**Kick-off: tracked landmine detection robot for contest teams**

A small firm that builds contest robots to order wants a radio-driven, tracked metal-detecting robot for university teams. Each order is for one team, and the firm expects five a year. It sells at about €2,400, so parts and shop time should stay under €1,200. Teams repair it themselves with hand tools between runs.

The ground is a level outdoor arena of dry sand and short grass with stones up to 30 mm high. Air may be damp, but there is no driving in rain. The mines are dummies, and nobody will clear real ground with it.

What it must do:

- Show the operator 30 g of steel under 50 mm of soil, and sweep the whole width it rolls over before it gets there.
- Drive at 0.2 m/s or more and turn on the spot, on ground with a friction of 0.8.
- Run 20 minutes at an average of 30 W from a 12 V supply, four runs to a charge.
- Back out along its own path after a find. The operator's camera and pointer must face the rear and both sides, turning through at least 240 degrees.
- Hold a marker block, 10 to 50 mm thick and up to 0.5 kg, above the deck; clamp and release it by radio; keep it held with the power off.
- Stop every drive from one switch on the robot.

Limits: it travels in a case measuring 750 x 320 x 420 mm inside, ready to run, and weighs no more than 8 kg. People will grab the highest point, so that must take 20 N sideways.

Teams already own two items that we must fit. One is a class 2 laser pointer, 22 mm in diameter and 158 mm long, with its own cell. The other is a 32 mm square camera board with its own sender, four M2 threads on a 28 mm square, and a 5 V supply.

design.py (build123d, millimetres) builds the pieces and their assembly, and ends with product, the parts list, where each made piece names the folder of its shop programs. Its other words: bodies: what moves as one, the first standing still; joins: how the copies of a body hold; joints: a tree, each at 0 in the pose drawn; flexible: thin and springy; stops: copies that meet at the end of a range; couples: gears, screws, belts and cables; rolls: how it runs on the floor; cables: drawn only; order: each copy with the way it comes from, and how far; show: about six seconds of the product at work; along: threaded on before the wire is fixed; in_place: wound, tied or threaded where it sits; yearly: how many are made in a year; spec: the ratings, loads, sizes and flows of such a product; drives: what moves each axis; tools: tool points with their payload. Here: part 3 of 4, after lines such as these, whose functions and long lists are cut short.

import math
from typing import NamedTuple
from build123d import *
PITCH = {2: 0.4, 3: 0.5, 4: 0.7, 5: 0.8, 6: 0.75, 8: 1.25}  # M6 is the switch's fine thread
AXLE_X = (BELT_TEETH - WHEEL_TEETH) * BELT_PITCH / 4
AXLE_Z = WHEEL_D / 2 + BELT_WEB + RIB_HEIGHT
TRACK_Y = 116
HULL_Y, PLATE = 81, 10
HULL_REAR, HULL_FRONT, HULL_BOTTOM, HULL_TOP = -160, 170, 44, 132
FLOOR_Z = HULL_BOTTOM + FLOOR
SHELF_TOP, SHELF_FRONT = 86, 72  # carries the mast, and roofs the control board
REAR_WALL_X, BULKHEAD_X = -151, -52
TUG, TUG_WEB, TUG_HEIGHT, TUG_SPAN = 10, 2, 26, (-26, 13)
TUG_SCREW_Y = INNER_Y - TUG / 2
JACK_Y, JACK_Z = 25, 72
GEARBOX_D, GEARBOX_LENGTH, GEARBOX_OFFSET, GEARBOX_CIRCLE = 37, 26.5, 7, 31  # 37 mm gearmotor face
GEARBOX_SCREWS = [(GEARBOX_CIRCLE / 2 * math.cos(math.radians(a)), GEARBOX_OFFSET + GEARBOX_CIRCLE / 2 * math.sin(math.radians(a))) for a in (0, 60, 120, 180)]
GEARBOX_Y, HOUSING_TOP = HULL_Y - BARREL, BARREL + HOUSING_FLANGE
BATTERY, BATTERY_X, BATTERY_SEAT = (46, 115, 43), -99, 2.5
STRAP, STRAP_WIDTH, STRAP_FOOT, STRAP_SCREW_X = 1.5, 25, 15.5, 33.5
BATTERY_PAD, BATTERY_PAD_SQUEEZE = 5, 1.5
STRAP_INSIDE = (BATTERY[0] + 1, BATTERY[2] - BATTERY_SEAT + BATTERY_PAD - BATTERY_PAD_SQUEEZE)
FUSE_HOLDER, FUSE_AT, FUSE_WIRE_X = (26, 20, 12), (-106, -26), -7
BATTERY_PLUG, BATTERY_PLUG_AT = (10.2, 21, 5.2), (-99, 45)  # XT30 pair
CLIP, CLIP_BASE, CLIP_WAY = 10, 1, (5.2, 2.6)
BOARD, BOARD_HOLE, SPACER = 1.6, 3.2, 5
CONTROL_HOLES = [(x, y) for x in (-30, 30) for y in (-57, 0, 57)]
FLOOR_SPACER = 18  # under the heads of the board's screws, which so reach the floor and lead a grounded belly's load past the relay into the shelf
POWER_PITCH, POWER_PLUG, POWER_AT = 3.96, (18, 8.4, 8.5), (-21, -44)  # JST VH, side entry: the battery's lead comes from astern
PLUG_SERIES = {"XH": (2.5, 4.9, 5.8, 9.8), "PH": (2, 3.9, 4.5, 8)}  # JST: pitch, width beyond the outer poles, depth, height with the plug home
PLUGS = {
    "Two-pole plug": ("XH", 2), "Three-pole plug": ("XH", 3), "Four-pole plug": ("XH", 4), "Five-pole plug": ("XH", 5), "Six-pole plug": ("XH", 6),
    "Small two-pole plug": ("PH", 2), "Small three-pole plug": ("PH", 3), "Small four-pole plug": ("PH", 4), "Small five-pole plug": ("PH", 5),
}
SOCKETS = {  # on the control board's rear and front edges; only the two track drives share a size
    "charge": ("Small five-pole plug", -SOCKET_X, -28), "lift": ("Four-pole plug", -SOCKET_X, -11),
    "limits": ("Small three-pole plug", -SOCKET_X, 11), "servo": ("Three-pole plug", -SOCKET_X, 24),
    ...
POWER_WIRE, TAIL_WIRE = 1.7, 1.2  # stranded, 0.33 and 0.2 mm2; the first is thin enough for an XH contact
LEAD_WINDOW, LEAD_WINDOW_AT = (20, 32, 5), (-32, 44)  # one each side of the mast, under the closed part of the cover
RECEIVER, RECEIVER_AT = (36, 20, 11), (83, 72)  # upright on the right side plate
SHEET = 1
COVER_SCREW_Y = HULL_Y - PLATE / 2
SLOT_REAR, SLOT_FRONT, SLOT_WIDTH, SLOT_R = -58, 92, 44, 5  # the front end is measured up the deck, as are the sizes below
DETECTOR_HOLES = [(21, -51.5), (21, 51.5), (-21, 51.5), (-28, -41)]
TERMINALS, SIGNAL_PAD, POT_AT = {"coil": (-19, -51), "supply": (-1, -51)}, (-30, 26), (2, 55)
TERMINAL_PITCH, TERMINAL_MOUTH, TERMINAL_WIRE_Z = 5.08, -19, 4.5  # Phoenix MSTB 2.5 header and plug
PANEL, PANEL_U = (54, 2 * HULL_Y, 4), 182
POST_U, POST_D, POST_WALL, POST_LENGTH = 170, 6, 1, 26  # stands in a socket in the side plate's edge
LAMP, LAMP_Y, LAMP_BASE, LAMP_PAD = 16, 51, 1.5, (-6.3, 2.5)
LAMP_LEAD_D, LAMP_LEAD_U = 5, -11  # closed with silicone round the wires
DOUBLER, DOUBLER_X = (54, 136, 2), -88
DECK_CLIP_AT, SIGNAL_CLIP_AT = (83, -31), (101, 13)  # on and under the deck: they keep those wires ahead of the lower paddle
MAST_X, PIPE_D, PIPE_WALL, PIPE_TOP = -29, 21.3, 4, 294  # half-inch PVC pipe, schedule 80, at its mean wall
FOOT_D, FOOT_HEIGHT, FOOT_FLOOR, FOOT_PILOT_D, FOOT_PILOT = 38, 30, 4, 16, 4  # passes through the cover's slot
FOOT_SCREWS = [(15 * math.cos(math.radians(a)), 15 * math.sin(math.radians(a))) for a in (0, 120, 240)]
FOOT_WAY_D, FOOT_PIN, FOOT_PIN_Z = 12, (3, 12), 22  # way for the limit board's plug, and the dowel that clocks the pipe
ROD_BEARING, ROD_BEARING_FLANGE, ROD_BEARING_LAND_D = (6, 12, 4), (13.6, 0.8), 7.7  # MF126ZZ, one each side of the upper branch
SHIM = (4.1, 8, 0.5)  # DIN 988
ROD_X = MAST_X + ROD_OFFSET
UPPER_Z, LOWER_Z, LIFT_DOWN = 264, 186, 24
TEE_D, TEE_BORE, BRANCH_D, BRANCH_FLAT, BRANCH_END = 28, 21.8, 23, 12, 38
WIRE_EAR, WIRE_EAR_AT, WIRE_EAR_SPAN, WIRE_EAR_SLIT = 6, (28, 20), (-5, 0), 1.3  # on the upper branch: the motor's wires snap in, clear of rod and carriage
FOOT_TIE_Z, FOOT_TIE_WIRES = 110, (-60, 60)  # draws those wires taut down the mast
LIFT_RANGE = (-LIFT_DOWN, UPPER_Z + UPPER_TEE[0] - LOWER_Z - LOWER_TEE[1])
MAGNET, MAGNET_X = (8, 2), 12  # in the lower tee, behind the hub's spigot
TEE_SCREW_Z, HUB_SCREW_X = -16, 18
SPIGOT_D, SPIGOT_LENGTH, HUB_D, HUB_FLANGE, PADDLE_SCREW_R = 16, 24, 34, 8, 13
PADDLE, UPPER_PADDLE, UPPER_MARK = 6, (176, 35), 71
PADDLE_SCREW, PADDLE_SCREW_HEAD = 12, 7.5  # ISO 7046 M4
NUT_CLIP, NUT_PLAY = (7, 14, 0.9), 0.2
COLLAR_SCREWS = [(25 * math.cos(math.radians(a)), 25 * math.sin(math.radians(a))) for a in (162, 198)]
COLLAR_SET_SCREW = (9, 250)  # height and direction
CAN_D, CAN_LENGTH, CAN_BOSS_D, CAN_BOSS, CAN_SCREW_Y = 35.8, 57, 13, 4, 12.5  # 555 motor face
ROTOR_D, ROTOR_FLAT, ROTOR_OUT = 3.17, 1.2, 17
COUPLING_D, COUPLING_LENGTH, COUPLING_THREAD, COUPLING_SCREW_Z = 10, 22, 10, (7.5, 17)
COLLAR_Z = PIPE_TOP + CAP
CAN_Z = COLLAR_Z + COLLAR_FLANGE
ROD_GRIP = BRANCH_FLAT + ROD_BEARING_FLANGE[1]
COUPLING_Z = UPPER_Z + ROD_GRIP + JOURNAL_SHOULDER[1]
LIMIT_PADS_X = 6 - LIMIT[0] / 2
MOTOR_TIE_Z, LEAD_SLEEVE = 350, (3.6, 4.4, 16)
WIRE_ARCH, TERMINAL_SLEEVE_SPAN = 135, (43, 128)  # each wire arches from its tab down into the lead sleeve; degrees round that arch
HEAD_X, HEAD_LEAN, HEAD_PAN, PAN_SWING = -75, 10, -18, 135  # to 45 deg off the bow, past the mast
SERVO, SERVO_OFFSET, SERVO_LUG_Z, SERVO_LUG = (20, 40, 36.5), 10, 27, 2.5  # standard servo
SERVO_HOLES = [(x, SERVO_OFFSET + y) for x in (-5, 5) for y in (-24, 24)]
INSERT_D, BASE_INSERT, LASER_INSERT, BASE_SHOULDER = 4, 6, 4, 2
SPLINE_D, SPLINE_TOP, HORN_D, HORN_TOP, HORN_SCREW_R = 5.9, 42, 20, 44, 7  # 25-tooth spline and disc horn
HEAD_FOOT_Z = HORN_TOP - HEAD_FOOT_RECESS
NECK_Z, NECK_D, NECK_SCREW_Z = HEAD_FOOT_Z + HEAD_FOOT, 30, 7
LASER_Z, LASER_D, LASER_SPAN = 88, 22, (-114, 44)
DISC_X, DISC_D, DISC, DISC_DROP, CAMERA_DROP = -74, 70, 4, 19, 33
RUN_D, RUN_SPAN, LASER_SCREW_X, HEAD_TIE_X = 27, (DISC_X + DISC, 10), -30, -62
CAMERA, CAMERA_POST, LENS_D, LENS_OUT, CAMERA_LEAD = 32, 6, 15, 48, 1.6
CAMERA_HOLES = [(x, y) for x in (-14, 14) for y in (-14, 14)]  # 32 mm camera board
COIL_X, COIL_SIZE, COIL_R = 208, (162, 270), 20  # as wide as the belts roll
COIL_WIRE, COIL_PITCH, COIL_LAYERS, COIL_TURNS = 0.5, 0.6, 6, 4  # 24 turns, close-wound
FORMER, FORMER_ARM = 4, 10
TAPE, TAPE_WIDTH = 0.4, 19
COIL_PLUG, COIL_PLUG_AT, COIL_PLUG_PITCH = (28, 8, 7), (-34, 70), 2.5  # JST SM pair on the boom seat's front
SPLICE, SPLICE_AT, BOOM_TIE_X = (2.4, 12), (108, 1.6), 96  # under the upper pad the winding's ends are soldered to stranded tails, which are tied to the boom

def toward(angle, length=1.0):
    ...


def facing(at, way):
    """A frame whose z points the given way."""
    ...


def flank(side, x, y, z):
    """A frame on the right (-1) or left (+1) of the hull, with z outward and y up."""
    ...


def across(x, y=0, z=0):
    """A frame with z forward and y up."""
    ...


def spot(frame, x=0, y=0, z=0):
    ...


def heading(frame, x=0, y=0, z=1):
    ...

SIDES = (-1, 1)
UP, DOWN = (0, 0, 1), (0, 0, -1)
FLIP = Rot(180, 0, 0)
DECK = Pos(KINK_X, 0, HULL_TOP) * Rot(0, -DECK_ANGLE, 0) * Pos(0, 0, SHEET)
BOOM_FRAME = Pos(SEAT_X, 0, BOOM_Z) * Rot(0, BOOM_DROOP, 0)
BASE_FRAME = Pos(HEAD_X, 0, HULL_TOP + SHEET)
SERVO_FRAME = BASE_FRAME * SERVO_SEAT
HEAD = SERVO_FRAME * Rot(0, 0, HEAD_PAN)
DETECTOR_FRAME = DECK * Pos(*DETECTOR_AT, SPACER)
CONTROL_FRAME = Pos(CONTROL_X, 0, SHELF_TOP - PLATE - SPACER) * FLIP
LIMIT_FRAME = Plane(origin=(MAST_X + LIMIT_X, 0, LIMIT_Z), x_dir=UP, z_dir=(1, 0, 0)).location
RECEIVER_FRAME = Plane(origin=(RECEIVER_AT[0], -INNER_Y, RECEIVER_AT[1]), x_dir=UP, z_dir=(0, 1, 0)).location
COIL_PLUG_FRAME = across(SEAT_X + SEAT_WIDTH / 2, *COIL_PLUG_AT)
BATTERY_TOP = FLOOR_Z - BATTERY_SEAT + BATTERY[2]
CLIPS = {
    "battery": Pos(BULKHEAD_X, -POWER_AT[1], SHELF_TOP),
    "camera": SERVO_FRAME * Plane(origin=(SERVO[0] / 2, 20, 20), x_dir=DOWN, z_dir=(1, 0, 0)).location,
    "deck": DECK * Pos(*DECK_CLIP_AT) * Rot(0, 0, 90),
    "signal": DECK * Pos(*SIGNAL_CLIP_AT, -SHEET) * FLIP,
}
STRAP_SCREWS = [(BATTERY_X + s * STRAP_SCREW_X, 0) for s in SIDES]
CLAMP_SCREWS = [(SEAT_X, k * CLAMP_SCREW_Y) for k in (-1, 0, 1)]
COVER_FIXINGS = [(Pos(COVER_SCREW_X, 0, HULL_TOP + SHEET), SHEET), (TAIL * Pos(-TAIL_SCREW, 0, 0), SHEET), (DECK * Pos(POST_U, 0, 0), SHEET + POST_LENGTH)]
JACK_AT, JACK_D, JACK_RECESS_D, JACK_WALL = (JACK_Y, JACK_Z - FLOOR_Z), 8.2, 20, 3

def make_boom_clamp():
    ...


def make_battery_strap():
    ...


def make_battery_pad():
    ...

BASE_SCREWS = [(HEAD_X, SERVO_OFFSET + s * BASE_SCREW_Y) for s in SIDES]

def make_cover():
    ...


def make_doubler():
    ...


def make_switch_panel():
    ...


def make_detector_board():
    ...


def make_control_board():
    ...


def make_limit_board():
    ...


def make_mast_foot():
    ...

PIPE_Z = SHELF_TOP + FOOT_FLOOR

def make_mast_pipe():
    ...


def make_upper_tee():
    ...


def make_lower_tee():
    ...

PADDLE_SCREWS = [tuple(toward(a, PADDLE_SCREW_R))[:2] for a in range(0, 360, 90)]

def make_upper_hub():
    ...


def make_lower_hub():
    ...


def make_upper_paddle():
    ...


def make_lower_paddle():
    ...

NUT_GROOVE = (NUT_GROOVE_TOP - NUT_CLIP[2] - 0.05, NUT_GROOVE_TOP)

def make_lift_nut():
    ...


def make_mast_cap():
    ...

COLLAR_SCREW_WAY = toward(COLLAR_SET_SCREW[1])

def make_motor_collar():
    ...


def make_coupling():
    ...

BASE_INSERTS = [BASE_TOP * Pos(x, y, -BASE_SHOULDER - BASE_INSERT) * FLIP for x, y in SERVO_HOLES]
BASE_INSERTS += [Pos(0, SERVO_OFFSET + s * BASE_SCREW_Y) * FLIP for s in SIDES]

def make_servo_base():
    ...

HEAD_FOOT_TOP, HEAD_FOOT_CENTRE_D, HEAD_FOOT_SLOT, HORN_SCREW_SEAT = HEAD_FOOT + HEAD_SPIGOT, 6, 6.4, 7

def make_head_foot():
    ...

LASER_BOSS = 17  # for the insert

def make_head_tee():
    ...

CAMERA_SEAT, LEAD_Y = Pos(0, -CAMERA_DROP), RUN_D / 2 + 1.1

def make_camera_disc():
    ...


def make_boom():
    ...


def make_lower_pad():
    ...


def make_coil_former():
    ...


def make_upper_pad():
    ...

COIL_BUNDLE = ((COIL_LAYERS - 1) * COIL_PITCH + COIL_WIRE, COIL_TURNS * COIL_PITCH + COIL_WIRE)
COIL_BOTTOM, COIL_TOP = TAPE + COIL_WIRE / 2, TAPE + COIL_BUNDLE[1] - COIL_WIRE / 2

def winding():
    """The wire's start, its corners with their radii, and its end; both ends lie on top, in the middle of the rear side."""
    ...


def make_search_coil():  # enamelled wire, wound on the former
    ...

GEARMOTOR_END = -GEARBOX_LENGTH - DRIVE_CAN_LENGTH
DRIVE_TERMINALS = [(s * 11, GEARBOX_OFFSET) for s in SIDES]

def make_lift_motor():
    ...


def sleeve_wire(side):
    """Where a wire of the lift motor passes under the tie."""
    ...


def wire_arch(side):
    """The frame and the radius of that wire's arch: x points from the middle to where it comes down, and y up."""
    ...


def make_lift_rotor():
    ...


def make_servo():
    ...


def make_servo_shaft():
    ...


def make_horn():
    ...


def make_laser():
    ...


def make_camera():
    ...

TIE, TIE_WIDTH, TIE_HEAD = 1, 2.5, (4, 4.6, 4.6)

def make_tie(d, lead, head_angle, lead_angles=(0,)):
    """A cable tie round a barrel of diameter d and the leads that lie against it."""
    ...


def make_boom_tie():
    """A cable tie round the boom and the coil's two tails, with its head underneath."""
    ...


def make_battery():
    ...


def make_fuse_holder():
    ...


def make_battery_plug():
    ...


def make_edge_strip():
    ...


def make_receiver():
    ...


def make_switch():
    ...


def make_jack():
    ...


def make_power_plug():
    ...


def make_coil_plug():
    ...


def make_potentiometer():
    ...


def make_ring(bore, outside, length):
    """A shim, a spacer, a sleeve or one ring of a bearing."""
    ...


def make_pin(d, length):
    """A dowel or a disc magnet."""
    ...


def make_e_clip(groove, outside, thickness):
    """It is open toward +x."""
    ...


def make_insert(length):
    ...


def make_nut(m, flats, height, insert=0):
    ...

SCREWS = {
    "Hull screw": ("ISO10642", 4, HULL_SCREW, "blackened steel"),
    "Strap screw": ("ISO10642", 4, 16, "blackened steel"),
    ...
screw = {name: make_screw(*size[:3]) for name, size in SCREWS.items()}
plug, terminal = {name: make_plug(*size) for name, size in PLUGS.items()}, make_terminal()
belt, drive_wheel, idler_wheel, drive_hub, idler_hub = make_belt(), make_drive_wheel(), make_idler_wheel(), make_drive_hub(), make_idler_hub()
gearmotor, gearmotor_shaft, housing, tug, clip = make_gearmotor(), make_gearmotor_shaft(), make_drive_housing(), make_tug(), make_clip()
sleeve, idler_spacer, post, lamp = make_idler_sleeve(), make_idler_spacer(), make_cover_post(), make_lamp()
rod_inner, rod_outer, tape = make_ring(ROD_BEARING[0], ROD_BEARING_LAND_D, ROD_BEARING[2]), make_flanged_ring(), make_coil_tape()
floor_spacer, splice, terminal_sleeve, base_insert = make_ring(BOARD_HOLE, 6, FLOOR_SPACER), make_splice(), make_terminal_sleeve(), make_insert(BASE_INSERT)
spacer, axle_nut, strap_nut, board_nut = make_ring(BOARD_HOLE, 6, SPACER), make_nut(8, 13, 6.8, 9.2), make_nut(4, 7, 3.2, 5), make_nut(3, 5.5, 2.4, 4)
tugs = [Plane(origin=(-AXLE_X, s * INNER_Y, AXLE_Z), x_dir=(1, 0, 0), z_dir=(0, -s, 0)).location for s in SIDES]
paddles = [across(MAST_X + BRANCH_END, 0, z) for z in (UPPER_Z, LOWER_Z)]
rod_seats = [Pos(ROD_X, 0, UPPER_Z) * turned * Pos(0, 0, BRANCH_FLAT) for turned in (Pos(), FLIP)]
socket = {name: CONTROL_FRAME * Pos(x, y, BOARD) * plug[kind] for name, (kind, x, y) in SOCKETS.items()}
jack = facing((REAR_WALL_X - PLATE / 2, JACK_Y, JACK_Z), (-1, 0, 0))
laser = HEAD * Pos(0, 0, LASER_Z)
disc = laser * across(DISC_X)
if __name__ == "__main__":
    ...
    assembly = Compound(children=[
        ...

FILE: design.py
        *[at * Pos(0, 0, TUG_WEB) * axle_nut for at in tugs],  # Axle nut
        *[facing((REAR_WALL_X - PLATE / 2, s * TUG_SCREW_Y, AXLE_Z), (-1, 0, 0)) * screw["Tension screw"] for s in SIDES],  # Tension screw
        *[flank(s, 0, TRACK_Y, AXLE_Z) * belt for s in SIDES],  # Track belt

        Pos(BATTERY_X, 0, FLOOR_Z - BATTERY_SEAT) * make_battery(),  # Battery-1
        Pos(*FUSE_AT, BATTERY_TOP) * make_fuse_holder(),  # Fuse holder-1
        Pos(*BATTERY_PLUG_AT, BATTERY_TOP) * make_battery_plug(),  # Battery plug-1
        Pos(BATTERY_X, 0, FLOOR_Z + STRAP_INSIDE[1] - BATTERY_PAD) * make_battery_pad(),  # Battery pad-1
        Pos(BATTERY_X, 0, FLOOR_Z) * make_battery_strap(),  # Battery strap-1
        *[Pos(x, y, HULL_BOTTOM) * FLIP * screw["Strap screw"] for x, y in STRAP_SCREWS],  # Strap screw
        *[Pos(x, y, FLOOR_Z + STRAP) * strap_nut for x, y in STRAP_SCREWS],  # Strap nut
        jack * make_jack(),  # Charge socket-1
        jack * Pos(0, 0, -JACK_WALL - 2) * make_nut(8, 10, 2),  # Socket nut-1

        CONTROL_FRAME * make_control_board(),  # Control board-1
        *[CONTROL_FRAME * Pos(x, y, -SPACER) * spacer for x, y in CONTROL_HOLES],  # Board spacer
        *[CONTROL_FRAME * Pos(x, y, BOARD) * floor_spacer for x, y in CONTROL_HOLES],  # Floor spacer
        *[CONTROL_FRAME * Pos(x, y, BOARD + FLOOR_SPACER) * screw["Control screw"] for x, y in CONTROL_HOLES],  # Control screw
        CONTROL_FRAME * Pos(*POWER_AT, BOARD) * make_power_plug(),  # Power plug-1
        *[socket[name] for name in ("right drive", "left drive")],  # Two-pole plug
        socket["servo"],  # Three-pole plug-1
        socket["lift"],  # Four-pole plug-1
        socket["detector"],  # Five-pole plug-1
        socket["panel"],  # Six-pole plug-1
        socket["camera"],  # Small two-pole plug-1
        socket["limits"],  # Small three-pole plug-1
        socket["receiver"],  # Small four-pole plug-1
        socket["charge"],  # Small five-pole plug-1
        RECEIVER_FRAME * make_receiver(),  # Receiver-1
        *[at * clip for at in CLIPS.values()],  # Cable clip

        BOOM_FRAME * make_boom(),  # Boom-1
        BOOM_FRAME * make_boom_clamp(),  # Boom clamp-1
        *[Pos(x, y, FLOOR_Z) * FLIP * screw["Clamp screw"] for x, y in CLAMP_SCREWS],  # Clamp screw
        BOOM_FRAME * make_lower_pad(),  # Lower pad-1
        BOOM_FRAME * make_coil_former(),  # Coil former-1
        BOOM_FRAME * Pos(0, 0, FORMER) * make_upper_pad(),  # Upper pad-1
        BOOM_FRAME * make_search_coil(),  # Search coil-1
        *[BOOM_FRAME * Pos(COIL_X, s * COIL_SIZE[1] / 2, TAPE + COIL_BUNDLE[1] / 2) * tape for s in SIDES],  # Coil tape
        *[BOOM_FRAME * across(SPLICE_AT[0], s * SPLICE_AT[1], SPLICE[0] / 2) * splice for s in SIDES],  # Coil splice
        BOOM_FRAME * across(BOOM_TIE_X) * make_boom_tie(),  # Boom tie-1
        COIL_PLUG_FRAME * make_coil_plug(),  # Coil plug-1

        make_cover(),  # Cover-1
        Pos(0, 0, HULL_TOP - DOUBLER[2]) * make_doubler(),  # Doubler-1
        DECK * make_edge_strip(),  # Edge strip-1
        *[at * Pos(0, s * COVER_SCREW_Y, 0) * screw["Cover screw"] for at, _ in COVER_FIXINGS[:2] for s in SIDES],  # Cover screw
        *[DECK * Pos(POST_U, s * COVER_SCREW_Y, -SHEET) * post for s in SIDES],  # Cover post
        *[DECK * Pos(POST_U, s * COVER_SCREW_Y, PANEL[2]) * screw["Post screw"] for s in SIDES],  # Post screw
        DECK * Pos(PANEL_U, 0, 0) * make_switch_panel(),  # Switch panel-1
        *[DECK * Pos(PANEL_U, s * LAMP_Y, 0) * lamp for s in SIDES],  # Lamp
        DECK * Pos(PANEL_U, 0, -SHEET) * make_switch(),  # Main switch-1
        DECK * Pos(PANEL_U, 0, PANEL[2]) * make_nut(6, 8, 2),  # Switch nut-1
        DETECTOR_FRAME * make_detector_board(),  # Detector board-1
        *[DETECTOR_FRAME * Pos(x, y, BOARD) * terminal for x, y in TERMINALS.values()],  # Terminal
        DETECTOR_FRAME * Pos(*POT_AT, BOARD) * make_potentiometer(),  # Potentiometer-1
        *[DETECTOR_FRAME * Pos(x, y, -SPACER) * spacer for x, y in DETECTOR_HOLES],  # Board spacer
        *[DETECTOR_FRAME * Pos(x, y, BOARD) * screw["Detector screw"] for x, y in DETECTOR_HOLES],  # Detector screw
        *[DETECTOR_FRAME * Pos(x, y, -SPACER - SHEET) * FLIP * board_nut for x, y in DETECTOR_HOLES],  # Detector nut

        Pos(MAST_X, 0, SHELF_TOP) * make_mast_foot(),  # Mast foot-1
        *[Pos(MAST_X + x, y, SHELF_TOP - PLATE) * FLIP * screw["Mast screw"] for x, y in FOOT_SCREWS],  # Mast screw
        Plane(origin=(MAST_X, 0, PIPE_Z), x_dir=UP, z_dir=(0, 1, 0)).location * make_mast_pipe(),  # Mast pipe-1
        across(MAST_X - FOOT_D / 2, 0, SHELF_TOP + FOOT_PIN_Z) * make_pin(*FOOT_PIN),  # Foot pin-1
        Pos(MAST_X, 0, UPPER_Z) * make_upper_tee(),  # Upper tee-1
        Pos(MAST_X, 0, LOWER_Z) * make_lower_tee(),  # Lower tee-1
        across(MAST_X + MAGNET_X, 0, LOWER_Z) * make_pin(*MAGNET),  # Limit magnet-1
        paddles[0] * make_upper_hub(),  # Upper hub-1
        paddles[1] * make_lower_hub(),  # Lower hub-1
        paddles[0] * Pos(0, 0, HUB_FLANGE) * make_upper_paddle(),  # Upper paddle-1
        paddles[1] * Pos(0, 0, HUB_FLANGE) * make_lower_paddle(),  # Lower paddle-1
        *[at * Pos(x, y, HUB_FLANGE + PADDLE) * screw["Paddle screw"] for at in paddles for x, y in PADDLE_SCREWS],  # Paddle screw
        Pos(MAST_X + HUB_SCREW_X, 0, UPPER_Z + BRANCH_FLAT) * screw["Branch screw"],  # Branch screw-1
        facing((MAST_X - TEE_D / 2, 0, UPPER_Z + TEE_SCREW_Z), (-1, 0, 0)) * screw["Tee screw"],  # Tee screw-1
        Pos(ROD_X, 0, LOWER_Z + BRANCH_FLAT) * make_lift_nut(),  # Lift nut-1
        Pos(ROD_X, 0, LOWER_Z + BRANCH_FLAT + NUT_GROOVE[0]) * Rot(0, 0, 90) * make_e_clip(*NUT_CLIP),  # Nut clip-1
        Pos(ROD_X, 0, COUPLING_Z + COUPLING_THREAD) * screw["Lift rod"],  # Lift rod-1
        *[at * rod_outer for at in rod_seats],  # Rod bearing outer
        *[at * Pos(0, 0, ROD_BEARING_FLANGE[1] - ROD_BEARING[2]) * rod_inner for at in rod_seats],  # Rod bearing inner
        Pos(ROD_X, 0, UPPER_Z - ROD_GRIP) * FLIP * make_ring(*SHIM),  # Rod shim-1
        Pos(ROD_X, 0, UPPER_Z - ROD_GRIP - SHIM[2]) * FLIP * make_nut(4, 7, 2),  # Rod nut-1
        Pos(ROD_X, 0, COUPLING_Z) * make_coupling(),  # Coupling-1
        across(ROD_X + SCREWS["Lift rod"][1] / 2 + SCREWS["Rod screw"][2], 0, COUPLING_Z + COUPLING_SCREW_Z[0]) * screw["Rod screw"],  # Rod screw-1
        across(ROD_X + ROTOR_FLAT + SCREWS["Coupling screw"][2], 0, COUPLING_Z + COUPLING_SCREW_Z[1]) * screw["Coupling screw"],  # Coupling screw-1
        Pos(MAST_X, 0, PIPE_TOP) * make_mast_cap(),  # Mast cap-1
        LIMIT_FRAME * make_limit_board(),  # Limit board-1
        Pos(ROD_X, 0, COLLAR_Z) * make_motor_collar(),  # Motor collar-1
        *[Pos(ROD_X + x, y, CAN_Z) * screw["Collar screw"] for x, y in COLLAR_SCREWS],  # Collar screw
        *[Pos(ROD_X, s * CAN_SCREW_Y, COLLAR_Z) * FLIP * screw["Motor screw"] for s in SIDES],  # Motor screw
        Pos(ROD_X, 0, COLLAR_Z + COLLAR_SET_SCREW[0]) * facing(COLLAR_SCREW_WAY * (CAN_D / 2 + SCREWS["Collar set screw"][2]), COLLAR_SCREW_WAY) * screw["Collar set screw"],  # Collar set screw-1
        Pos(ROD_X, 0, CAN_Z) * make_lift_motor(),  # Lift motor-1
        Pos(ROD_X, 0, CAN_Z) * make_lift_rotor(),  # Lift rotor-1
        Pos(ROD_X + (CAN_D + LEAD_SLEEVE[1]) / 2, 0, MOTOR_TIE_Z - LEAD_SLEEVE[2] / 2) * make_ring(*LEAD_SLEEVE),  # Lead sleeve-1
        Pos(ROD_X, 0, MOTOR_TIE_Z) * make_tie(CAN_D, LEAD_SLEEVE[1], 0),  # Motor tie-1
        *[wire_arch(s)[0] * terminal_sleeve for s in SIDES],  # Terminal sleeve
        Pos(MAST_X, 0, FOOT_TIE_Z) * make_tie(FOOT_D, POWER_WIRE, 0, FOOT_TIE_WIRES),  # Foot tie-1

        BASE_FRAME * make_servo_base(),  # Servo base-1
        *[BASE_FRAME * at * base_insert for at in BASE_INSERTS],  # Base insert
        *[Pos(x, y, HULL_TOP - DOUBLER[2]) * FLIP * screw["Cover screw"] for x, y in BASE_SCREWS],  # Cover screw
        SERVO_FRAME * make_servo(),  # Servo-1
        *[SERVO_FRAME * Pos(x, y, SERVO_LUG_Z + SERVO_LUG) * screw["Servo screw"] for x, y in SERVO_HOLES],  # Servo screw
        HEAD * make_servo_shaft(),  # Servo shaft-1
        HEAD * make_horn(),  # Horn-1
        HEAD * Pos(0, 0, HORN_TOP) * screw["Horn screw"],  # Horn screw-1
        HEAD * Pos(0, 0, HEAD_FOOT_Z) * make_head_foot(),  # Head foot-1
        *[HEAD * Pos(s * HORN_SCREW_R, 0, HEAD_FOOT_Z + HORN_SCREW_SEAT) * screw["Head screw"] for s in SIDES],  # Head screw
        laser * make_head_tee(),  # Head tee-1
        HEAD * facing((0, NECK_D / 2, NECK_Z + NECK_SCREW_Z), (0, 1, 0)) * screw["Neck screw"],  # Neck screw-1
        laser * across(0) * make_laser(),  # Laser-1
        laser * facing((LASER_SCREW_X, LASER_BOSS, 0), (0, 1, 0)) * make_insert(LASER_INSERT),  # Laser insert-1
        laser * facing((LASER_SCREW_X, LASER_D / 2 + SCREWS["Laser screw"][2], 0), (0, 1, 0)) * screw["Laser screw"],  # Laser screw-1
        disc * make_camera_disc(),  # Camera disc-1
        disc * CAMERA_SEAT * make_camera(),  # Camera-1
        *[disc * CAMERA_SEAT * Pos(x, y, DISC) * screw["Camera screw"] for x, y in CAMERA_HOLES],  # Camera screw
        laser * across(HEAD_TIE_X) * make_tie(RUN_D, 2.2, 125),  # Head tie-1
    ])


# ---------------------------------------------------------------- Product
def made(name, material, finish):
    return {name: {"folder": name.lower().replace(" ", "_"), "material": material, "finish": finish}}


def thread(male, d, start, end, pitch=None):
    return {"male": male, "d": d, "pitch": pitch or PITCH[d], "from": list(start), "to": list(end)}


def copies(name, *numbers):
    return [f"{name}-{n}" for n in numbers]


def share(name, k, count=1):
    """The copies of a piece that belong to the right (0) or left (1) side."""
    return copies(name, *range(k * count + 1, (k + 1) * count + 1))


def put(what, way=None, travel=40):
    what = [what] if isinstance(what, str) else what
    return {"put": what, "from": list(way), "travel": travel} if way is not None else {"put": what}


def group(name, *steps):
    return {"group": name, "steps": list(steps)}


def drive_steps(k):
    out, inward = (0, SIDES[k], 0), (0, -SIDES[k], 0)
    name, bearing = ("right", "left")[k], lambda which: share(f"{which} bearing outer", k) + share(f"{which} bearing inner", k)
    return [
        group(
            f"{name} drive", put(share("Drive housing", k)), put(share("Gearmotor", k) + share("Gearmotor shaft", k), inward), put(share("Gearbox screw", k, 4), out),
            group(f"{name} hub", put(share("Drive hub", k)), put(bearing("Outboard"), inward), put(bearing("Inboard"), inward)),
            put(f"@{name} hub", out), put(share("Hub set screw", k), DOWN, 25), put(share("Housing plug", k), DOWN, 15),
        ),
        put(f"@{name} drive", out, 90), put(copies("Hull screw", *range(21 + 4 * k, 25 + 4 * k)), out),
    ]


def track_steps(k):
    out, inward = (0, SIDES[k], 0), (0, -SIDES[k], 0)
    name, (inner, outer) = ("right", "left")[k], [[f"Idler bearing outer-{n}", f"Idler bearing inner-{n}"] for n in (2 * k + 1, 2 * k + 2)]
    return [
        group(
            f"{name} idler", put(share("Idler hub", k)), put(outer, inward), put(share("Idler sleeve", k), inward), put(inner, inward),
            put(share("Idler wheel", k), inward, 60), put(share("Idler screw", k, 2), out), put(share("Idler axle", k), out, 90), put(share("Idler spacer", k), inward, 50),
        ),
        put(f"@{name} idler", out, 60), put(share("Tug", k), inward, 25), put(share("Axle nut", k), inward, 25),
        put(share("Drive wheel", k), out), put(share("Wheel screw", k, 2), out, 60),
        {"put": share("Track belt", k), "in_place": "wound"},  # endless: hooked over the idler, slid forward, and pushed onto the drive wheel from the side
        put(share("Tension screw", k), (-1, 0, 0)),
    ]


NYLON, GREY, BLACK = "#ece8dc plastic", "#54575e plastic", "#17171a plastic"
GEARMOTOR = "DC gear motor 37 mm 12 V 210:1, 48 rpm, 1.8 N m at 1.5 A"
LIFT_MOTOR = "DC motor 555 12 V 3000 rpm 5 W, 60 mN m at 1.6 A stalled"
PAN_SERVO = "standard servo 5 V 0.9 N m 270 deg, metal gears, 2.1 A stalled"
ROD_BEARING_NAME = "flanged ball bearing MF126ZZ, 6 x 12 x 4"
DECK_UP, BOOM_UP, HEAD_UP, LASER_BACK, HEAD_LEFT = heading(DECK), heading(BOOM_FRAME), heading(HEAD), heading(HEAD, -1, 0, 0), heading(HEAD, 0, 1, 0)
CONTROL_PLUGS = ["Power plug-1"] + [copy for kind in PLUGS for copy in share(kind, 0, sum(socket[0] == kind for socket in SOCKETS.values()))]
DETECTOR_PARTS = [*copies("Terminal", 1, 2), "Potentiometer-1"]


# ---------------------------------------------------------------- Wiring
AHEAD, ASTERN = (1, 0, 0), (-1, 0, 0)
BLUE, RED, BROWN, DARK = "#2f55b0 plastic", "#c8321e plastic", "#7a4326 plastic", "black rubber"


def cable(d, finish, *stations):
    """A station is a point, (point, direction) or (point, direction, body); a bare point takes its direction from its neighbours."""
    stations = [(s,) if isinstance(s, Vector) or isinstance(s[0], (int, float)) else s for s in stations]
    points, through = [Vector(s[0]) for s in stations], []
    for k, station in enumerate(stations):
        way = Vector(station[1]) if station[1:] else (points[k + 1] - points[k]).normalized() + (points[k] - points[k - 1]).normalized()
        through.append([station[2] if station[2:] else "hull", list(points[k]), list(way.normalized())])
    return {"d": d, "finish": finish, "through": through}


def into(socket, pole=None, bend=8):
    """The last stations of a lead, which comes down through a window of the shelf or over its front edge, and turns up into its plug; a wire names its pole."""
    kind, x, y = SOCKETS[socket]
    series, poles = PLUGS[kind]
    pitch, _, _, height = PLUG_SERIES[series]
    mouth = spot(CONTROL_FRAME, x, y + (((poles + 1) / 2 - pole) * pitch if pole else 0), BOARD + height)
    way = Vector(ASTERN if x > 0 else AHEAD)
    edge = [(Vector(mouth.X + 2 * bend, mouth.Y, z), DOWN) for z in (SHELF_TOP + 2, mouth.Z)] if x > 0 else []
    return *edge, (mouth + (Vector(DOWN) - way) * bend, way), (mouth, UP)


def in_window(side, x, y):
    """The two stations of a lead in the shelf's right (-1) or left (+1) window."""
    return [(Vector(LEAD_WINDOW_AT[0] + x, side * LEAD_WINDOW_AT[1] + y, z), DOWN) for z in (SHELF_TOP + 2, SHELF_TOP - PLATE)]


def terminal_mouth(name, side):
    x, y = TERMINALS[name]
    return spot(DETECTOR_FRAME, x + side * TERMINAL_PITCH / 2, y + TERMINAL_MOUTH + 2, BOARD + TERMINAL_WIRE_Z), (0, -1, 0)


def on_head(x, y, z, *way):
    return spot(HEAD, x, y, z), heading(HEAD, *way), "head"


def on_deck(u, y, z, *way):
    return spot(DECK, u, y, z), heading(DECK, *way)


def clipped(name, y=0, z=0):
    """The two stations of a lead in its clip."""
    return [(spot(CLIPS[name], s * CLIP / 2, y, CLIP_BASE + CLIP_WAY[1] / 2 + z), heading(CLIPS[name], *AHEAD)) for s in SIDES]


def into_slot(y, z=0):
    """The stations of a wire through the deck's clip, over the edge strip and down."""
    u, height = DECK_CLIP_AT[0] - y, CLIP_BASE + CLIP_WAY[1] / 2 + z
    return *clipped("deck", y, z), on_deck(u, -SLOT_WIDTH / 2, height, 0, 1, 0), on_deck(u, height + 4 - SLOT_WIDTH / 2, -4, *DOWN)


def battery_leads():
    """From the pack through the fuse to the plug, and on to the board with a loop that lets the floor come down."""
    left, over = (0, 1, 0), BATTERY_TOP + 9
    fuse = lambda end: (Vector(FUSE_AT[0] + FUSE_WIRE_X, FUSE_AT[1] + end * FUSE_HOLDER[1] / 2, over), left)
    plug = lambda end, pole: (Vector(BATTERY_PLUG_AT[0] - 2.5 * pole, BATTERY_PLUG_AT[1] + end * BATTERY_PLUG[1] / 2, BATTERY_TOP + BATTERY_PLUG[2] / 2), left)
    pack = lambda x: ((x, FUSE_AT[1] - FUSE_HOLDER[1] / 2 - 9, BATTERY_TOP), UP)
    mouth = lambda pole: spot(CONTROL_FRAME, POWER_AT[0] + 2 - POWER_PLUG[0], POWER_AT[1] + pole * POWER_PITCH / 2, BOARD + POWER_PLUG[2] / 2)
    onward = lambda pole: (
        plug(1, pole), (plug(1, pole)[0] + (0, 11, 11), UP), (plug(1, pole)[0] + (0, 0, 22), (0, -1, 0)), ((-84, 27 - 1.3 * pole, 117 + 1.3 * pole), AHEAD),
        ((-71 + 1.3 * pole, 39 - 1.3 * pole, 101), (0, 0.5, -1)), *clipped("battery", -1.3 * pole), (clipped("battery", -1.3 * pole)[1][0] + (4, 0, 0), AHEAD),
        ((LEAD_WINDOW_AT[0], mouth(pole).Y, SHELF_TOP - 9), DOWN), (mouth(pole) - (14, 0, 0), AHEAD), (mouth(pole), AHEAD),
    )
    return [
        cable(2.4, RED, pack(fuse(-1)[0].X), fuse(-1)), cable(2.4, RED, fuse(1), (fuse(1)[0] + (4, 28, 0), (0.3, 1, 0)), plug(-1, 1)),
        cable(2.4, DARK, pack(-86), ((-86, fuse(-1)[0].Y, over), left), ((-90, 12, over), (-0.2, 1, 0)), plug(-1, -1)),
        cable(2.4, RED, *onward(1)), cable(2.4, DARK, *onward(-1)),
    ]


def drive_lead(side, name, pole):
    tab = Vector(AXLE_X + pole * DRIVE_TERMINALS[1][0], side * (GEARBOX_Y + GEARMOTOR_END - 2.5), AXLE_Z + GEARBOX_OFFSET + 1.5)
    down = into(f"{name} drive", 1 if side != pole else 2)
    top = Vector((tab.X + down[0][0].X) / 2, (tab.Y + down[0][0].Y) / 2, down[0][0].Z + (tab.X - down[0][0].X) / 2)
    return cable(POWER_WIRE, RED if pole > 0 else DARK, (tab, UP), ((tab.X, tab.Y, down[0][0].Z), UP), (top, ASTERN), *down)


def lift_lead(side):
    """From its tab under the motor's tie, through its ear on the upper tee, and taut from there to the tie round the mast's foot."""
    (arch, radius), (first, last) = wire_arch(side), TERMINAL_SLEEVE_SPAN
    over = [(spot(arch, *toward(a, radius)), heading(arch, *toward(a - 90))) for a in (WIRE_ARCH, (first + last) / 2, first, 0)]
    ear = [Vector(MAST_X + WIRE_EAR_AT[0], side * WIRE_EAR_AT[1], UPPER_Z + z) for z in reversed(WIRE_EAR_SPAN)]
    foot = toward(FOOT_TIE_WIRES[side > 0], (FOOT_D + POWER_WIRE) / 2) + (MAST_X, 0, FOOT_TIE_Z)
    run = foot - ear[1]
    round_foot = [((-12, -15, 98), (0.6, 0.8, -0.6)), ((-6, 2, 95), (0, 1, 0)), ((-16, 22, 97), (-0.7, 0.8, 0))] if side < 0 else [((-21, 25, 101), (-0.3, 1, -0.4))]
    return cable(
        POWER_WIRE, BLUE, *over, (sleeve_wire(side) - (0, 0, LEAD_SLEEVE[2] / 2), DOWN), (25, side * 8, 324), (26, side * 18, 304), (13, side * 20, 286),
        *[(at, DOWN) for at in ear], *[(ear[1] + run * k, run) for k in (0.05, 0.95)], (foot, DOWN), *round_foot,
        *in_window(1, 5, 1.5 * side - 10), *into("lift", 1 if side < 0 else 4),
    )


def limits_lead():
    pads = spot(LIMIT_FRAME, LIMIT_PADS_X, 0, BOARD)
    return cable(2.4, DARK, (pads + (1.2, 0, 0), DOWN), (pads + (1.2, 0, -10), DOWN), ((MAST_X, 0, SHELF_TOP + 20), DOWN), ((MAST_X, 0, SHELF_TOP - PLATE), DOWN), *into("limits"))


def servo_lead(pole, finish):
    shift = Vector(0, 0, -1.2 * pole)
    return cable(
        1.2, finish, (spot(SERVO_FRAME, 0, SERVO_OFFSET - SERVO[1] / 2 - 3, 5) + shift, (0, -1, 0)), (shift + (-64, -24, 151), AHEAD), ((-43 - 1.2 * pole, -16, 135), (0.1, -0.2, -1)),
        *in_window(-1, -1.2 * pole, 6), *into("servo", 2 - pole),
    )


def camera_lead():
    board_x, edge = DISC_X - CAMERA_POST - BOARD / 2, spot(CAMERA_SEAT, CAMERA / 2)
    return cable(
        CAMERA_LEAD, DARK, on_head(board_x, edge.X, LASER_Z + edge.Y, 0, 1, 0.6), on_head(board_x - 3, 21, LASER_Z - 12, 0, -0.3, 1),
        on_head(DISC_X, LEAD_Y, LASER_Z, *AHEAD), on_head(HEAD_TIE_X + 2, LEAD_Y, LASER_Z, *AHEAD), on_head(-34, 26, LASER_Z - 6, 1, 0.7, -0.5),
        ((-92, 66, 200), (0.8, 0.2, -0.6)), ((-72, 58, 182), (0.5, -1, 0.2)), ((-68, 32, 194), (0.1, -1, -0.3)), *clipped("camera"), ((-54, 17, 148), (1, -0.4, -0.7)), ((-45, 15, 134), DOWN),
        ((-24, 25, 121), AHEAD), ((50, 28, 112), (1, 0, -0.3)), *into("camera"),
    )


def detector_lead(side, finish):
    y = POWER_WIRE * (side > 0)
    return cable(
        POWER_WIRE, finish, terminal_mouth("supply", side), on_deck(104, -74 - 3 * side, 13, *ASTERN), on_deck(85 - y, -58, 11 - side, -0.4, 1, -0.3), *into_slot(y),
        ((52, -25 - 1.5 * side, 120), (1, -0.5, -0.7)), *into("detector", 2 - side),
    )


def signal_lead():
    u, y = SIGNAL_CLIP_AT
    return cable(
        1.4, RED, (spot(DETECTOR_FRAME, *SIGNAL_PAD, BOARD), DECK_UP), on_deck(86, 25, 14, -0.4, -1, 0), on_deck(84, y + 1, 3, *DOWN), on_deck(u - 10, y, -3.3, *AHEAD),
        *clipped("signal"), ((70, -8, 122), (0.2, -1, -0.8)), *into("detector", 5),
    )


def lamp_lead(side, pole):
    at = lambda u, y, z: spot(DECK, PANEL_U + u, side * LAMP_Y + pole * y, z)
    return cable(
        1, BLUE if pole > 0 else DARK, (at(*LAMP_PAD, LAMP_BASE + 0.6), heading(DECK, -1, -0.4 * pole, 0.7)), (at(LAMP_LEAD_U, 1, -0.5), -DECK_UP), (at(LAMP_LEAD_U, 1, -5), -DECK_UP),
        ((98 + pole, 22 * side + 22 + pole, 122), (-0.6, 0.9 * (side < 0), -0.7)), *into("panel", 2 + pole + (side > 0)),
    )


def coil_leads(side, end):
    """The winding's own end as far as its splice, a stranded tail to the boom's plug, and from there a stranded wire to the terminal."""
    mouth, out = terminal_mouth("coil", side)
    plug = lambda k: spot(COIL_PLUG_FRAME, k * COIL_PLUG[0] / 2, side * COIL_PLUG_PITCH / 2, COIL_PLUG[2] / 2)
    on_boom = lambda x, z: (spot(BOOM_FRAME, x, side * SPLICE_AT[1], z), heading(BOOM_FRAME, *AHEAD))
    splice = lambda k: on_boom(SPLICE_AT[0] + k * SPLICE[1] / 2, SPLICE[0] / 2)
    return [
        cable(COIL_WIRE, "copper", splice(1), on_boom(end.X - 6, COIL_TOP + 0.6 * (side < 0)), (spot(BOOM_FRAME, *end), heading(BOOM_FRAME, 1, 0, -0.2))),
        cable(
            TAIL_WIRE, BROWN, (plug(1), (0, 1, 0)), ((180, -14 + side, 63 + side), (0.7, 0, -0.8)), ((198, -19 + side, 55 + side), AHEAD), ((216, -17 + side, 72 + side), (0.6, 0.4, 1)),
            ((228, -8 + side, 79 + side / 2), (1, 0.9, -0.1)), *[on_boom(BOOM_TIE_X + x, TAIL_WIRE / 2) for x in (-6, TIE_WIDTH / 2)], splice(-1),
        ),
        cable(
            TAIL_WIRE, BROWN, (mouth, out), (mouth + Vector(out) * 3, out), on_deck(93, -69 - side, 10, *ASTERN), on_deck(85.5, -58, 5 + side, -0.2, 1, -0.3),
            *into_slot(-POWER_WIRE, side * (TAIL_WIRE / 2 + 0.05)), ((50, -14 + side, 130), AHEAD), (120, -30 + side, 118), ((171 + side, -58, 84), DOWN), (plug(-1), (0, 1, 0)),
        ),
    ]


product = {
    "name": "Tracked landmine detection robot",
    "yearly": 5,
    "pieces": {
        **made("Floor", "PA6", "#c4c1b8 plastic"),
        **made("Side plate right", "PA6", "#b5b3ab plastic"),
        **made("Side plate left", "PA6", "#b5b3ab plastic"),
        **made("Rear wall", "PA6", "#b5b3ab plastic"),
        **made("Bulkhead", "PA6", "#b5b3ab plastic"),
        **made("Shelf", "PA6", "#b5b3ab plastic"),
        **made("Boom seat", "PA6", "#b5b3ab plastic"),
        **made("Boom clamp", "PA6", NYLON),
        **made("Drive housing", "aluminium 6061-T6", "aluminium"),
        **made("Drive hub", "free-cutting steel 11SMnPb30", "blackened steel"),
        **made("Drive wheel", "acetal (POM)", NYLON),  # natural; it keeps the belt's pitch in damp air, where nylon swells out of mesh
        **made("Idler wheel", "PA6", NYLON),
        **made("Idler hub", "aluminium 6061-T6", "aluminium"),
        **made("Idler sleeve", "aluminium 6061-T6", "aluminium"),
        **made("Idler spacer", "aluminium 6061-T6", "aluminium"),
        **made("Tug", "aluminium 6061-T6", "aluminium"),
        **made("Battery strap", "aluminium 5052-H32", "aluminium"),
        **made("Battery pad", "foam", "black foam"),
        **made("Control board", "FR4", "black plastic"),
        **made("Boom", "pine", "pine"),
        **made("Lower pad", "foam", "white foam"),
        **made("Upper pad", "foam", "white foam"),
        **made("Coil former", "ABS", "white plastic"),
        **made("Cover", "stainless steel 304", "stainless steel"),
        **made("Doubler", "aluminium 5052-H32", "aluminium"),
        **made("Cover post", "aluminium 6061-T6", "black anodised"),
        **made("Switch panel", "acrylic", "#2c2e33 plastic"),
        **made("Detector board", "FR4", "#c9b59c plastic"),
        **made("Limit board", "FR4", "green plastic"),
        **made("Mast foot", "PVC", GREY),
        **made("Mast pipe", "PVC", "#404248 plastic"),
        **made("Upper tee", "PA12", GREY),
        **made("Lower tee", "PA12", GREY),
        **made("Upper hub", "PA6", NYLON),
        **made("Lower hub", "PA6", NYLON),
        **made("Upper paddle", "PA6", NYLON),
        **made("Lower paddle", "PA6", NYLON),
        **made("Lift nut", "phosphor bronze", "bronze"),
        **made("Coupling", "free-cutting steel 11SMnPb30", "blackened steel"),
        **made("Mast cap", "PA6", "white plastic"),
        **made("Motor collar", "aluminium 6061-T6", "aluminium"),
        **made("Servo base", "PA12", BLACK),
        **made("Head foot", "acetal (POM)", BLACK),
        **made("Head tee", "PA12", BLACK),
        **made("Camera disc", "acrylic", "clear"),
        **{name: {"bought": f"{kind} M{m}x{length}", "finish": finish} for name, (kind, m, length, finish) in SCREWS.items()},
        "Paddle screw": {"bought": "cross-recessed countersunk screw ISO 7046 M4x12", "material": "steel", "finish": "blackened steel", "threads": [thread(True, 4, (0, 0, -2.7), (0, 0, -PADDLE_SCREW))]},
        "Laser insert": {"bought": f"INSERT M3x{LASER_INSERT}"},
        "Base insert": {"bought": f"INSERT M3x{BASE_INSERT}"},
        "Axle nut": {"bought": "ISO7040 M8"},

        "Strap nut": {"bought": "ISO10511 M4"},
        "Detector nut": {"bought": "ISO10511 M3"},
        "Nut clip": {"bought": f"DIN6799 {NUT_CLIP[0]}"},
        "Rod nut": {"bought": "ISO4035 M4"},
        "Foot pin": {"bought": f"ISO2338 {FOOT_PIN[0]}x{FOOT_PIN[1]}"},
        "Limit magnet": {"bought": f"MAGNET {MAGNET[0]}x{MAGNET[1]}"},
        "Rod shim": {"bought": "shim ring 4 x 8 x 0.5", "material": "stainless steel", "finish": "steel"},
        "Rod bearing outer": {"bought": ROD_BEARING_NAME, "material": "steel", "finish": "steel", "grams": 1.4},
        "Rod bearing inner": {"bought": ROD_BEARING_NAME, "material": "steel", "finish": "steel", "grams": 0.5},
        "Inboard bearing outer": {"bought": "BEARING 6801"},
        "Inboard bearing inner": {"bought": "BEARING 6801"},
        "Outboard bearing outer": {"bought": "BEARING 6802"},
        "Outboard bearing inner": {"bought": "BEARING 6802"},
        "Idler bearing outer": {"bought": "BEARING 608"},
        "Idler bearing inner": {"bought": "BEARING 608"},
        "Board spacer": {"bought": "round spacer 3.2 x 6 x 5", "material": "PA6", "finish": "white plastic"},
        "Floor spacer": {"bought": "round spacer 3.2 x 6 x 18", "material": "PA6", "finish": "white plastic"},
        "Track belt": {"bought": "double-sided timing belt 330 DH 150", "material": "rubber CR", "finish": "#3a3a3c rubber", "grams": 170},
        "Gearmotor": {"bought": GEARMOTOR, "material": "steel", "finish": "zinc steel", "grams": 190, "threads": [thread(False, 3, (x, y, 0), (x, y, -5)) for x, y in GEARBOX_SCREWS]},
        "Gearmotor shaft": {"bought": GEARMOTOR, "material": "steel", "finish": "steel", "grams": 7},
        "Lift motor": {"bought": LIFT_MOTOR, "material": "steel", "finish": "#6f6e68 paint", "grams": 205, "threads": [thread(False, 3, (0, s * CAN_SCREW_Y, 0), (0, s * CAN_SCREW_Y, 5)) for s in SIDES]},
        "Lift rotor": {"bought": LIFT_MOTOR, "material": "steel", "finish": "steel", "grams": 5},
        "Servo": {"bought": PAN_SERVO, "material": "ABS", "finish": BLACK, "grams": 53},
        "Servo shaft": {"bought": PAN_SERVO, "material": "brass", "finish": "brass", "grams": 2, "threads": [thread(False, 3, (0, 0, SPLINE_TOP), (0, 0, SPLINE_TOP - 6))]},
        "Horn": {"bought": "disc horn 25T, 20 mm", "material": "aluminium", "finish": "aluminium", "grams": 3, "threads": [thread(False, 3, (s * HORN_SCREW_R, 0, HORN_TOP), (s * HORN_SCREW_R, 0, HORN_TOP - 3)) for s in SIDES]},
        "Laser": {"bought": "laser pointer 22 x 158, 532 nm 1 mW, class 2, with its own battery and button", "material": "aluminium", "finish": "black paint", "grams": 115},
        "Camera": {"bought": "board camera with 5.8 GHz sender, 5 V 0.3 A, M12 lens of 150 deg", "material": "ABS", "finish": BLACK, "grams": 18, "threads": [thread(False, 2, (x, y, 0), (x, y, -CAMERA_POST)) for x, y in CAMERA_HOLES]},
        "Battery": {"bought": "NiMH battery pack 12 V 4.5 Ah, 10 sub-C cells, with thermal cut-out", "material": "steel", "finish": "#1f3f9a plastic", "grams": 650},
        "Fuse holder": {"bought": "in-line holder with mini blade fuse 10 A", "material": "PVC", "finish": BLACK, "grams": 6},
        "Battery plug": {"bought": "XT30 plug and socket, 15 A", "material": "PA6", "finish": "#e0b81e plastic", "grams": 2},
        "Search coil": {"bought": "enamelled copper winding wire 0.5, grade 2, 20 m", "material": "copper", "finish": "copper", "flexible": True},
        "Coil tape": {"bought": "PVC insulating tape 19 wide", "material": "PVC", "finish": "#2f55b0 plastic", "flexible": True},
        "Coil plug": {"bought": "JST SM plug and socket, 2 poles, 250 V 3 A", "material": "PA6", "finish": BLACK, "grams": 1.5},
        "Coil splice": {"bought": "heat-shrink solder splice 0.25 mm2, 300 V", "material": "PVC", "finish": BLACK},
        "Lead sleeve": {"bought": "heat-shrink sleeve 4.8", "material": "PVC", "finish": BLACK, "flexible": True},
        "Terminal sleeve": {"bought": "heat-shrink sleeve 3.2", "material": "PVC", "finish": BLACK, "flexible": True},
        "Cable clip": {"bought": "self-adhesive cable clip 10 x 10", "material": "PA6", "finish": BLACK},
        "Edge strip": {"bought": "self-adhesive grommet strip for 1 mm sheet", "material": "PA6", "finish": BLACK, "flexible": True},
        "Receiver": {"bought": "radio receiver 2.4 GHz 5 V, serial and servo outputs", "material": "ABS", "finish": BLACK, "grams": 15},
        "Lamp": {"bought": "COB LED 16 x 16, 12 V 1.5 W, with resistor", "material": "aluminium", "finish": "#f4f0b4 plastic", "grams": 1.5},
        "Main switch": {"bought": "miniature toggle switch 28 V 5 A, bush M6x0.75", "material": "steel", "finish": "chrome", "grams": 5, "threads": [thread(True, 6, (0, 0, 0), (0, 0, 8))]},
        "Switch nut": {"bought": "panel nut M6x0.75, 8 across flats", "material": "brass", "finish": "chrome", "threads": [thread(False, 6, (0, 0, 0), (0, 0, 2))]},
        "Charge socket": {"bought": "JACK 5.5x2.1"},
        "Socket nut": {"bought": "panel nut M8x1, 10 across flats", "material": "brass", "finish": "chrome", "threads": [thread(False, 8, (0, 0, 0), (0, 0, 2), 1)]},
        # Each header and its plug are drawn as one piece, of which only the header is soldered
        "Power plug": {"bought": "JST VH side-entry header and plug, 2 poles, 10 A", "material": "PA6", "finish": "white plastic", "grams": 1.5},
        **{name: {"bought": f"JST {series} header and plug, {poles} poles, {3 if series == 'XH' else 2} A", "material": "PA6", "finish": "white plastic"} for name, (series, poles) in PLUGS.items()},
        "Terminal": {"bought": "pluggable screw terminal, 2 poles, 5.08, 12 A", "material": "PA6", "finish": "#6fb784 plastic", "grams": 4.5},
        "Potentiometer": {"bought": "potentiometer 16 mm, 1k linear", "material": "steel", "finish": "#b9b184 paint", "grams": 7},
        "Motor tie": {"bought": "cable tie 2.5 x 160", "material": "PA6", "finish": "white plastic", "flexible": True},
        "Foot tie": {"bought": "cable tie 2.5 x 160", "material": "PA6", "finish": BLACK, "flexible": True},
        "Boom tie": {"bought": "cable tie 2.5 x 100", "material": "PA6", "finish": "white plastic", "flexible": True},
        "Head tie": {"bought": "cable tie 2.5 x 120", "material": "PA6", "finish": "white plastic", "flexible": True},
    },
    "bodies": {
        "hull": ["Floor-1"],
        **{f"{name} drive wheel": share("Gearmotor shaft", k) + share("Inboard bearing inner", k) + share("Outboard bearing inner", k) + share("Drive hub", k)
           + share("Hub set screw", k) + share("Drive wheel", k) + share("Wheel screw", k, 2) for k, name in enumerate(("right", "left"))},
        **{f"{name} idler wheel": share("Idler wheel", k) + share("Idler hub", k) + share("Idler screw", k, 2) + share("Idler bearing outer", k, 2) for k, name in enumerate(("right", "left"))},
        "lead screw": ["Lift rod-1", "Rod nut-1", *copies("Rod bearing inner", 1, 2), "Rod shim-1", "Lift rotor-1", "Coupling-1", "Rod screw-1", "Coupling screw-1"],
        "carriage": ["Lower tee-1", "Limit magnet-1", "Lower hub-1", "Lower paddle-1", "Lift nut-1", "Nut clip-1", *share("Paddle screw", 1, 4)],
        "head": ["Servo shaft-1", "Horn-1", "Horn screw-1", "Head foot-1", *copies("Head screw", 1, 2), "Head tee-1", "Neck screw-1", "Laser-1", "Laser insert-1", "Laser screw-1",
                 "Camera disc-1", "Camera-1", *share("Camera screw", 0, 4), "Head tie-1"],
    },
    "joins": [
        *[[f"{which} bearing inner-{n}", f"Drive hub-{n}", "press"] for which in ("Inboard", "Outboard") for n in (1, 2)],
        *[[f"{which} bearing outer-{n}", f"Drive housing-{n}", "glue"] for which in ("Inboard", "Outboard") for n in (1, 2)],  # medium retaining compound
        *[[f"Idler bearing outer-{n}", f"Idler hub-{(n + 1) // 2}", "press"] for n in (1, 2, 3, 4)],
        *[[f"Rod bearing outer-{n}", "Upper tee-1", "press"] for n in (1, 2)],
        ["Nut clip-1", "Lift nut-1", "snap"],
        ["Laser insert-1", "Head tee-1", "press"], *[[copy, "Servo base-1", "press"] for copy in share("Base insert", 0, 6)],  # knurled inserts, melted in
        # Medium thread lock
        *[[f"Hub set screw-{n}", f"Drive hub-{n}", "glue"] for n in (1, 2)], *[[f"Wheel screw-{n}", f"Drive hub-{(n + 1) // 2}", "glue"] for n in (1, 2, 3, 4)],
        *[[f"Housing plug-{n}", f"Drive housing-{n}", "glue"] for n in (1, 2)],
        *[[copy, "Coupling-1", "glue"] for copy in ("Lift rod-1", "Rod screw-1", "Coupling screw-1", *copies("Rod bearing inner", 1, 2))], ["Rod nut-1", "Lift rod-1", "glue"],
        # Slow epoxy, which leaves time to set the foot's pin
        ["Mast pipe-1", "Mast foot-1", "glue"], ["Foot pin-1", "Mast foot-1", "glue"], ["Limit magnet-1", "Lower tee-1", "glue"], ["Limit board-1", "Mast cap-1", "glue"], ["Doubler-1", "Cover-1", "glue"],
        ["Camera disc-1", "Laser-1", "glue"],
        ["Lower pad-1", "Boom-1", "glue"], ["Coil former-1", "Lower pad-1", "glue"], ["Upper pad-1", "Coil former-1", "glue"],  # hot melt
        *[[copy, "Boom-1", "glue"] for copy in copies("Coil splice", 1, 2)],
        ["Search coil-1", "Coil former-1", "tie"], *[[copy, "Search coil-1", "tie"] for copy in copies("Coil tape", 1, 2)],
        # Adhesive tape, which conducts heat under the lamps and is not drawn
        ["Receiver-1", "Side plate right-1", "glue"], ["Battery pad-1", "Battery strap-1", "glue"], ["Fuse holder-1", "Battery-1", "glue"], ["Battery plug-1", "Battery-1", "glue"],
        ["Lamp-1", "Cover-1", "glue"], ["Lamp-2", "Cover-1", "glue"], ["Edge strip-1", "Cover-1", "glue"],
        ["Cable clip-1", "Bulkhead-1", "glue"], ["Cable clip-2", "Servo-1", "glue"], *[[copy, "Cover-1", "glue"] for copy in copies("Cable clip", 3, 4)], ["Coil plug-1", "Boom seat-1", "glue"],
        *[[copy, "Control board-1", "solder"] for copy in CONTROL_PLUGS], *[[copy, "Detector board-1", "solder"] for copy in DETECTOR_PARTS],
        ["Motor tie-1", "Lift motor-1", "tie"], ["Motor tie-1", "Lead sleeve-1", "tie"], ["Head tie-1", "Head tee-1", "tie"], ["Foot tie-1", "Mast foot-1", "tie"], ["Boom tie-1", "Boom-1", "tie"],
    ],
    "joints": [
        *[{"name": f"{name} {what}", "type": "hinge", "on": "hull", "moves": f"{name} {what} wheel", "at": [x, s * TRACK_Y, AXLE_Z], "axis": [0, 1, 0]}
          for s, name in zip(SIDES, ("right", "left")) for what, x in (("drive", AXLE_X), ("idler", -AXLE_X))],
        {"name": "lift", "type": "slide", "on": "hull", "moves": "carriage", "at": [MAST_X, 0, LOWER_Z], "axis": UP, "range": LIFT_RANGE},
        {"name": "lift screw", "type": "hinge", "on": "hull", "moves": "lead screw", "at": [ROD_X, 0, COUPLING_Z], "axis": UP},
        {"name": "pan", "type": "hinge", "on": "hull", "moves": "head", "at": spot(HEAD, z=SPLINE_TOP), "axis": HEAD_UP, "range": [-PAN_SWING - HEAD_PAN, PAN_SWING - HEAD_PAN]},
    ],
    "stops": [
        {"joint": "lift", "at": LIFT_RANGE[0], "between": ["Lower tee-1", "Mast pipe-1"]},
        {"joint": "lift", "at": LIFT_RANGE[1], "between": ["Lower tee-1", "Upper tee-1"]},
    ],
    "couples": [
        *[{"follows": f"{name} idler", "drive": f"{name} drive", "between": [f"Idler wheel-{n}", f"Drive wheel-{n}"], "belt": f"Track belt-{n}"} for n, name in ((1, "right"), (2, "left"))],
        {"follows": "lift screw", "drive": "lift", "ratio": -360 / PITCH[4], "between": ["Lift rod-1", "Lift nut-1"]},  # greased
    ],
    "drives": [
        *[{"joint": f"{name} drive", "by": [f"Gearmotor-{n}", f"Gearmotor shaft-{n}"], "rated": 1.8, "peak": 2.3, "speed": 250, "brake": False} for n, name in ((1, "right"), (2, "left"))],
        {"joint": "lift", "by": ["Lift motor-1", "Lift rotor-1"], "rated": 15, "peak": 30, "speed": 25, "brake": False},  # 0.42 N mm a newton; the thread locks itself
        {"joint": "pan", "by": ["Servo-1", "Servo shaft-1"], "rated": 0.3, "peak": 0.9, "speed": 300, "brake": False},
    ],
    "tools": [
        {"on": "Search coil-1", "at": spot(BOOM_FRAME, COIL_X), "payload_kg": 0},
        {"on": "Lower paddle-1", "at": [MAST_X + BRANCH_END + HUB_FLANGE + PADDLE, 0, LOWER_Z], "payload_kg": 0.5},
        {"on": "Laser-1", "at": spot(HEAD, LASER_SPAN[0], 0, LASER_Z), "payload_kg": 0},
    ],
    # The belts, not the wheels, touch the ground
    "rolls": {"along": [1, 0, 0], "wheels": [[f"{name} {what}", f"{what.capitalize()} wheel-{n}"] for n, name in ((1, "right"), (2, "left")) for what in ("drive", "idler")]},
    # Rails. Battery: 12 V NiMH pack, 10 A fuse in its own lead, charged at 1 A through the socket in the rear wall and resettable fuse F2.
    #   Drive: 12 V, 5.6 A peak, through relay K1; the main switch drops the relay, so it is also the stop button.
    #   Servo: 5 V, 3 A, from the drive rail by converter U5.
    #   Switched: 12 V, 0.6 A, through resettable fuse F1 and the main switch, for relay, lamps, detector and converter U4. Logic: 5 V, 1 A, from U4.
    # Right and left gearmotor: DRV8871 U1 and U2, limited to 1.94 A, a red and a black 0.33 mm2 wire each, soldered to the tabs and sleeved. No brakes or encoders.
    # Lift motor: DRV8871 U3, two blue 0.33 mm2 wires up the mast. Its limit of 0.49 A keeps the paddle's steady push to 30 N.
    #   On a hard object the rotor's momentum winds that up to 185 N, which takes 41 N mm to undo: backing off, pin D7 and Q3 raise the limit to 1.6 A, 60 N mm, for 0.1 s.
    # Lift limits: two Hall switches in the mast, logic rail and pin A2, three cores of 0.08 mm2. Each stops the lift 4 mm short of its stop, and so does a broken lead.
    # Servo: its own rail and pin D10, whose pulses of 500 to 2500 us give the whole swing, by its own three wires. Receiver: logic rail and pin RX, three cores of 0.08 mm2.
    # Camera: logic rail, two cores of 0.05 mm2 with a loop for the pan. Charge socket: two cores of 0.14 mm2.
    # Panel: the main switch's two blue 0.2 mm2 wires, and two 0.14 mm2 wires from the pads on top of each lamp to the switched rail and Q1; one wire to a contact.
    # Detector: switched rail by the yellow and the blue 0.33 mm2 wire, its level to pin A0 by the red one, its supply current to pin A3.
    #   If the level is lost, or the current of the coil's pulses, the controller stops the tracks and sounds the siren.
    # Search coil: pulsed by Q2 of the detector board, through stranded 0.2 mm2 pairs on both sides of the plug at the boom's root. The laser carries its own cell and button.
    "cables": [
        *battery_leads(),
        cable(2.4, DARK, ((REAR_WALL_X - PLATE / 2 + 13, JACK_Y, JACK_Z), AHEAD), ((-130, JACK_Y, 90), UP), ((-112, 18, 108), (1, -0.3, 0)), ((-58, 26, 106), (1, 0.4, -0.2)),
              *in_window(1, -2, -10), *into("charge")),
        *[drive_lead(side, name, pole) for side, name in zip(SIDES, ("right", "left")) for pole in SIDES],
        *[lift_lead(side) for side in SIDES], limits_lead(),
        servo_lead(1, "#5a3020 plastic"), servo_lead(0, RED), servo_lead(-1, "#e0782c plastic"),
        cable(2.4, DARK, (spot(RECEIVER_FRAME, RECEIVER[0] / 2 - 4.5, 0, RECEIVER[2] - 6), (0, 1, 0)), ((83, -44, 84), (0, 1, -0.2)), *into("receiver")[1:]),
        camera_lead(),
        *[cable(1.4, BLUE, (spot(DECK, PANEL_U + x, 0, -SHEET - 14), -DECK_UP), ((102 + x, 28, 118), (-1, 0.9, -0.6)), *into("panel", pole)) for x, pole in ((-4.7, 5), (0, 6))],
        *[lamp_lead(side, pole) for side in SIDES for pole in SIDES],
        detector_lead(1, "#d9cf3a plastic"), detector_lead(-1, BLUE), signal_lead(),
        *coil_leads(-1, winding()[0][0]), *coil_leads(1, winding()[-1][0]),
    ],
    # Service: the floor drops with battery and fuse after six screws, and lays open the control board with all its plugs and the controller's USB socket.
    #   The boom pulls out forward once its plug is parted, its middle screw is out and the other two are slackened, all through the floor. The belts are tensioned from outside.
    #   A belt comes off with its idler slid forward; behind the wheel, four screws free the whole drive.
    #   The mast lifts out after three screws and two plugs from below, and frees the cover.
    "order": [
        put("Side plate right-1"), put(["Rear wall-1", "Bulkhead-1", "Boom seat-1"], (0, 1, 0)), put("Shelf-1", (0, 1, 0), 160), put(share("Hull screw", 0, 7), (0, -1, 0)),
        put("Side plate left-1", (0, 1, 0)), put(share("Hull screw", 1, 7), (0, 1, 0)),
        put("Charge socket-1", (-1, 0, 0)), put("Socket nut-1", (1, 0, 0), 25),
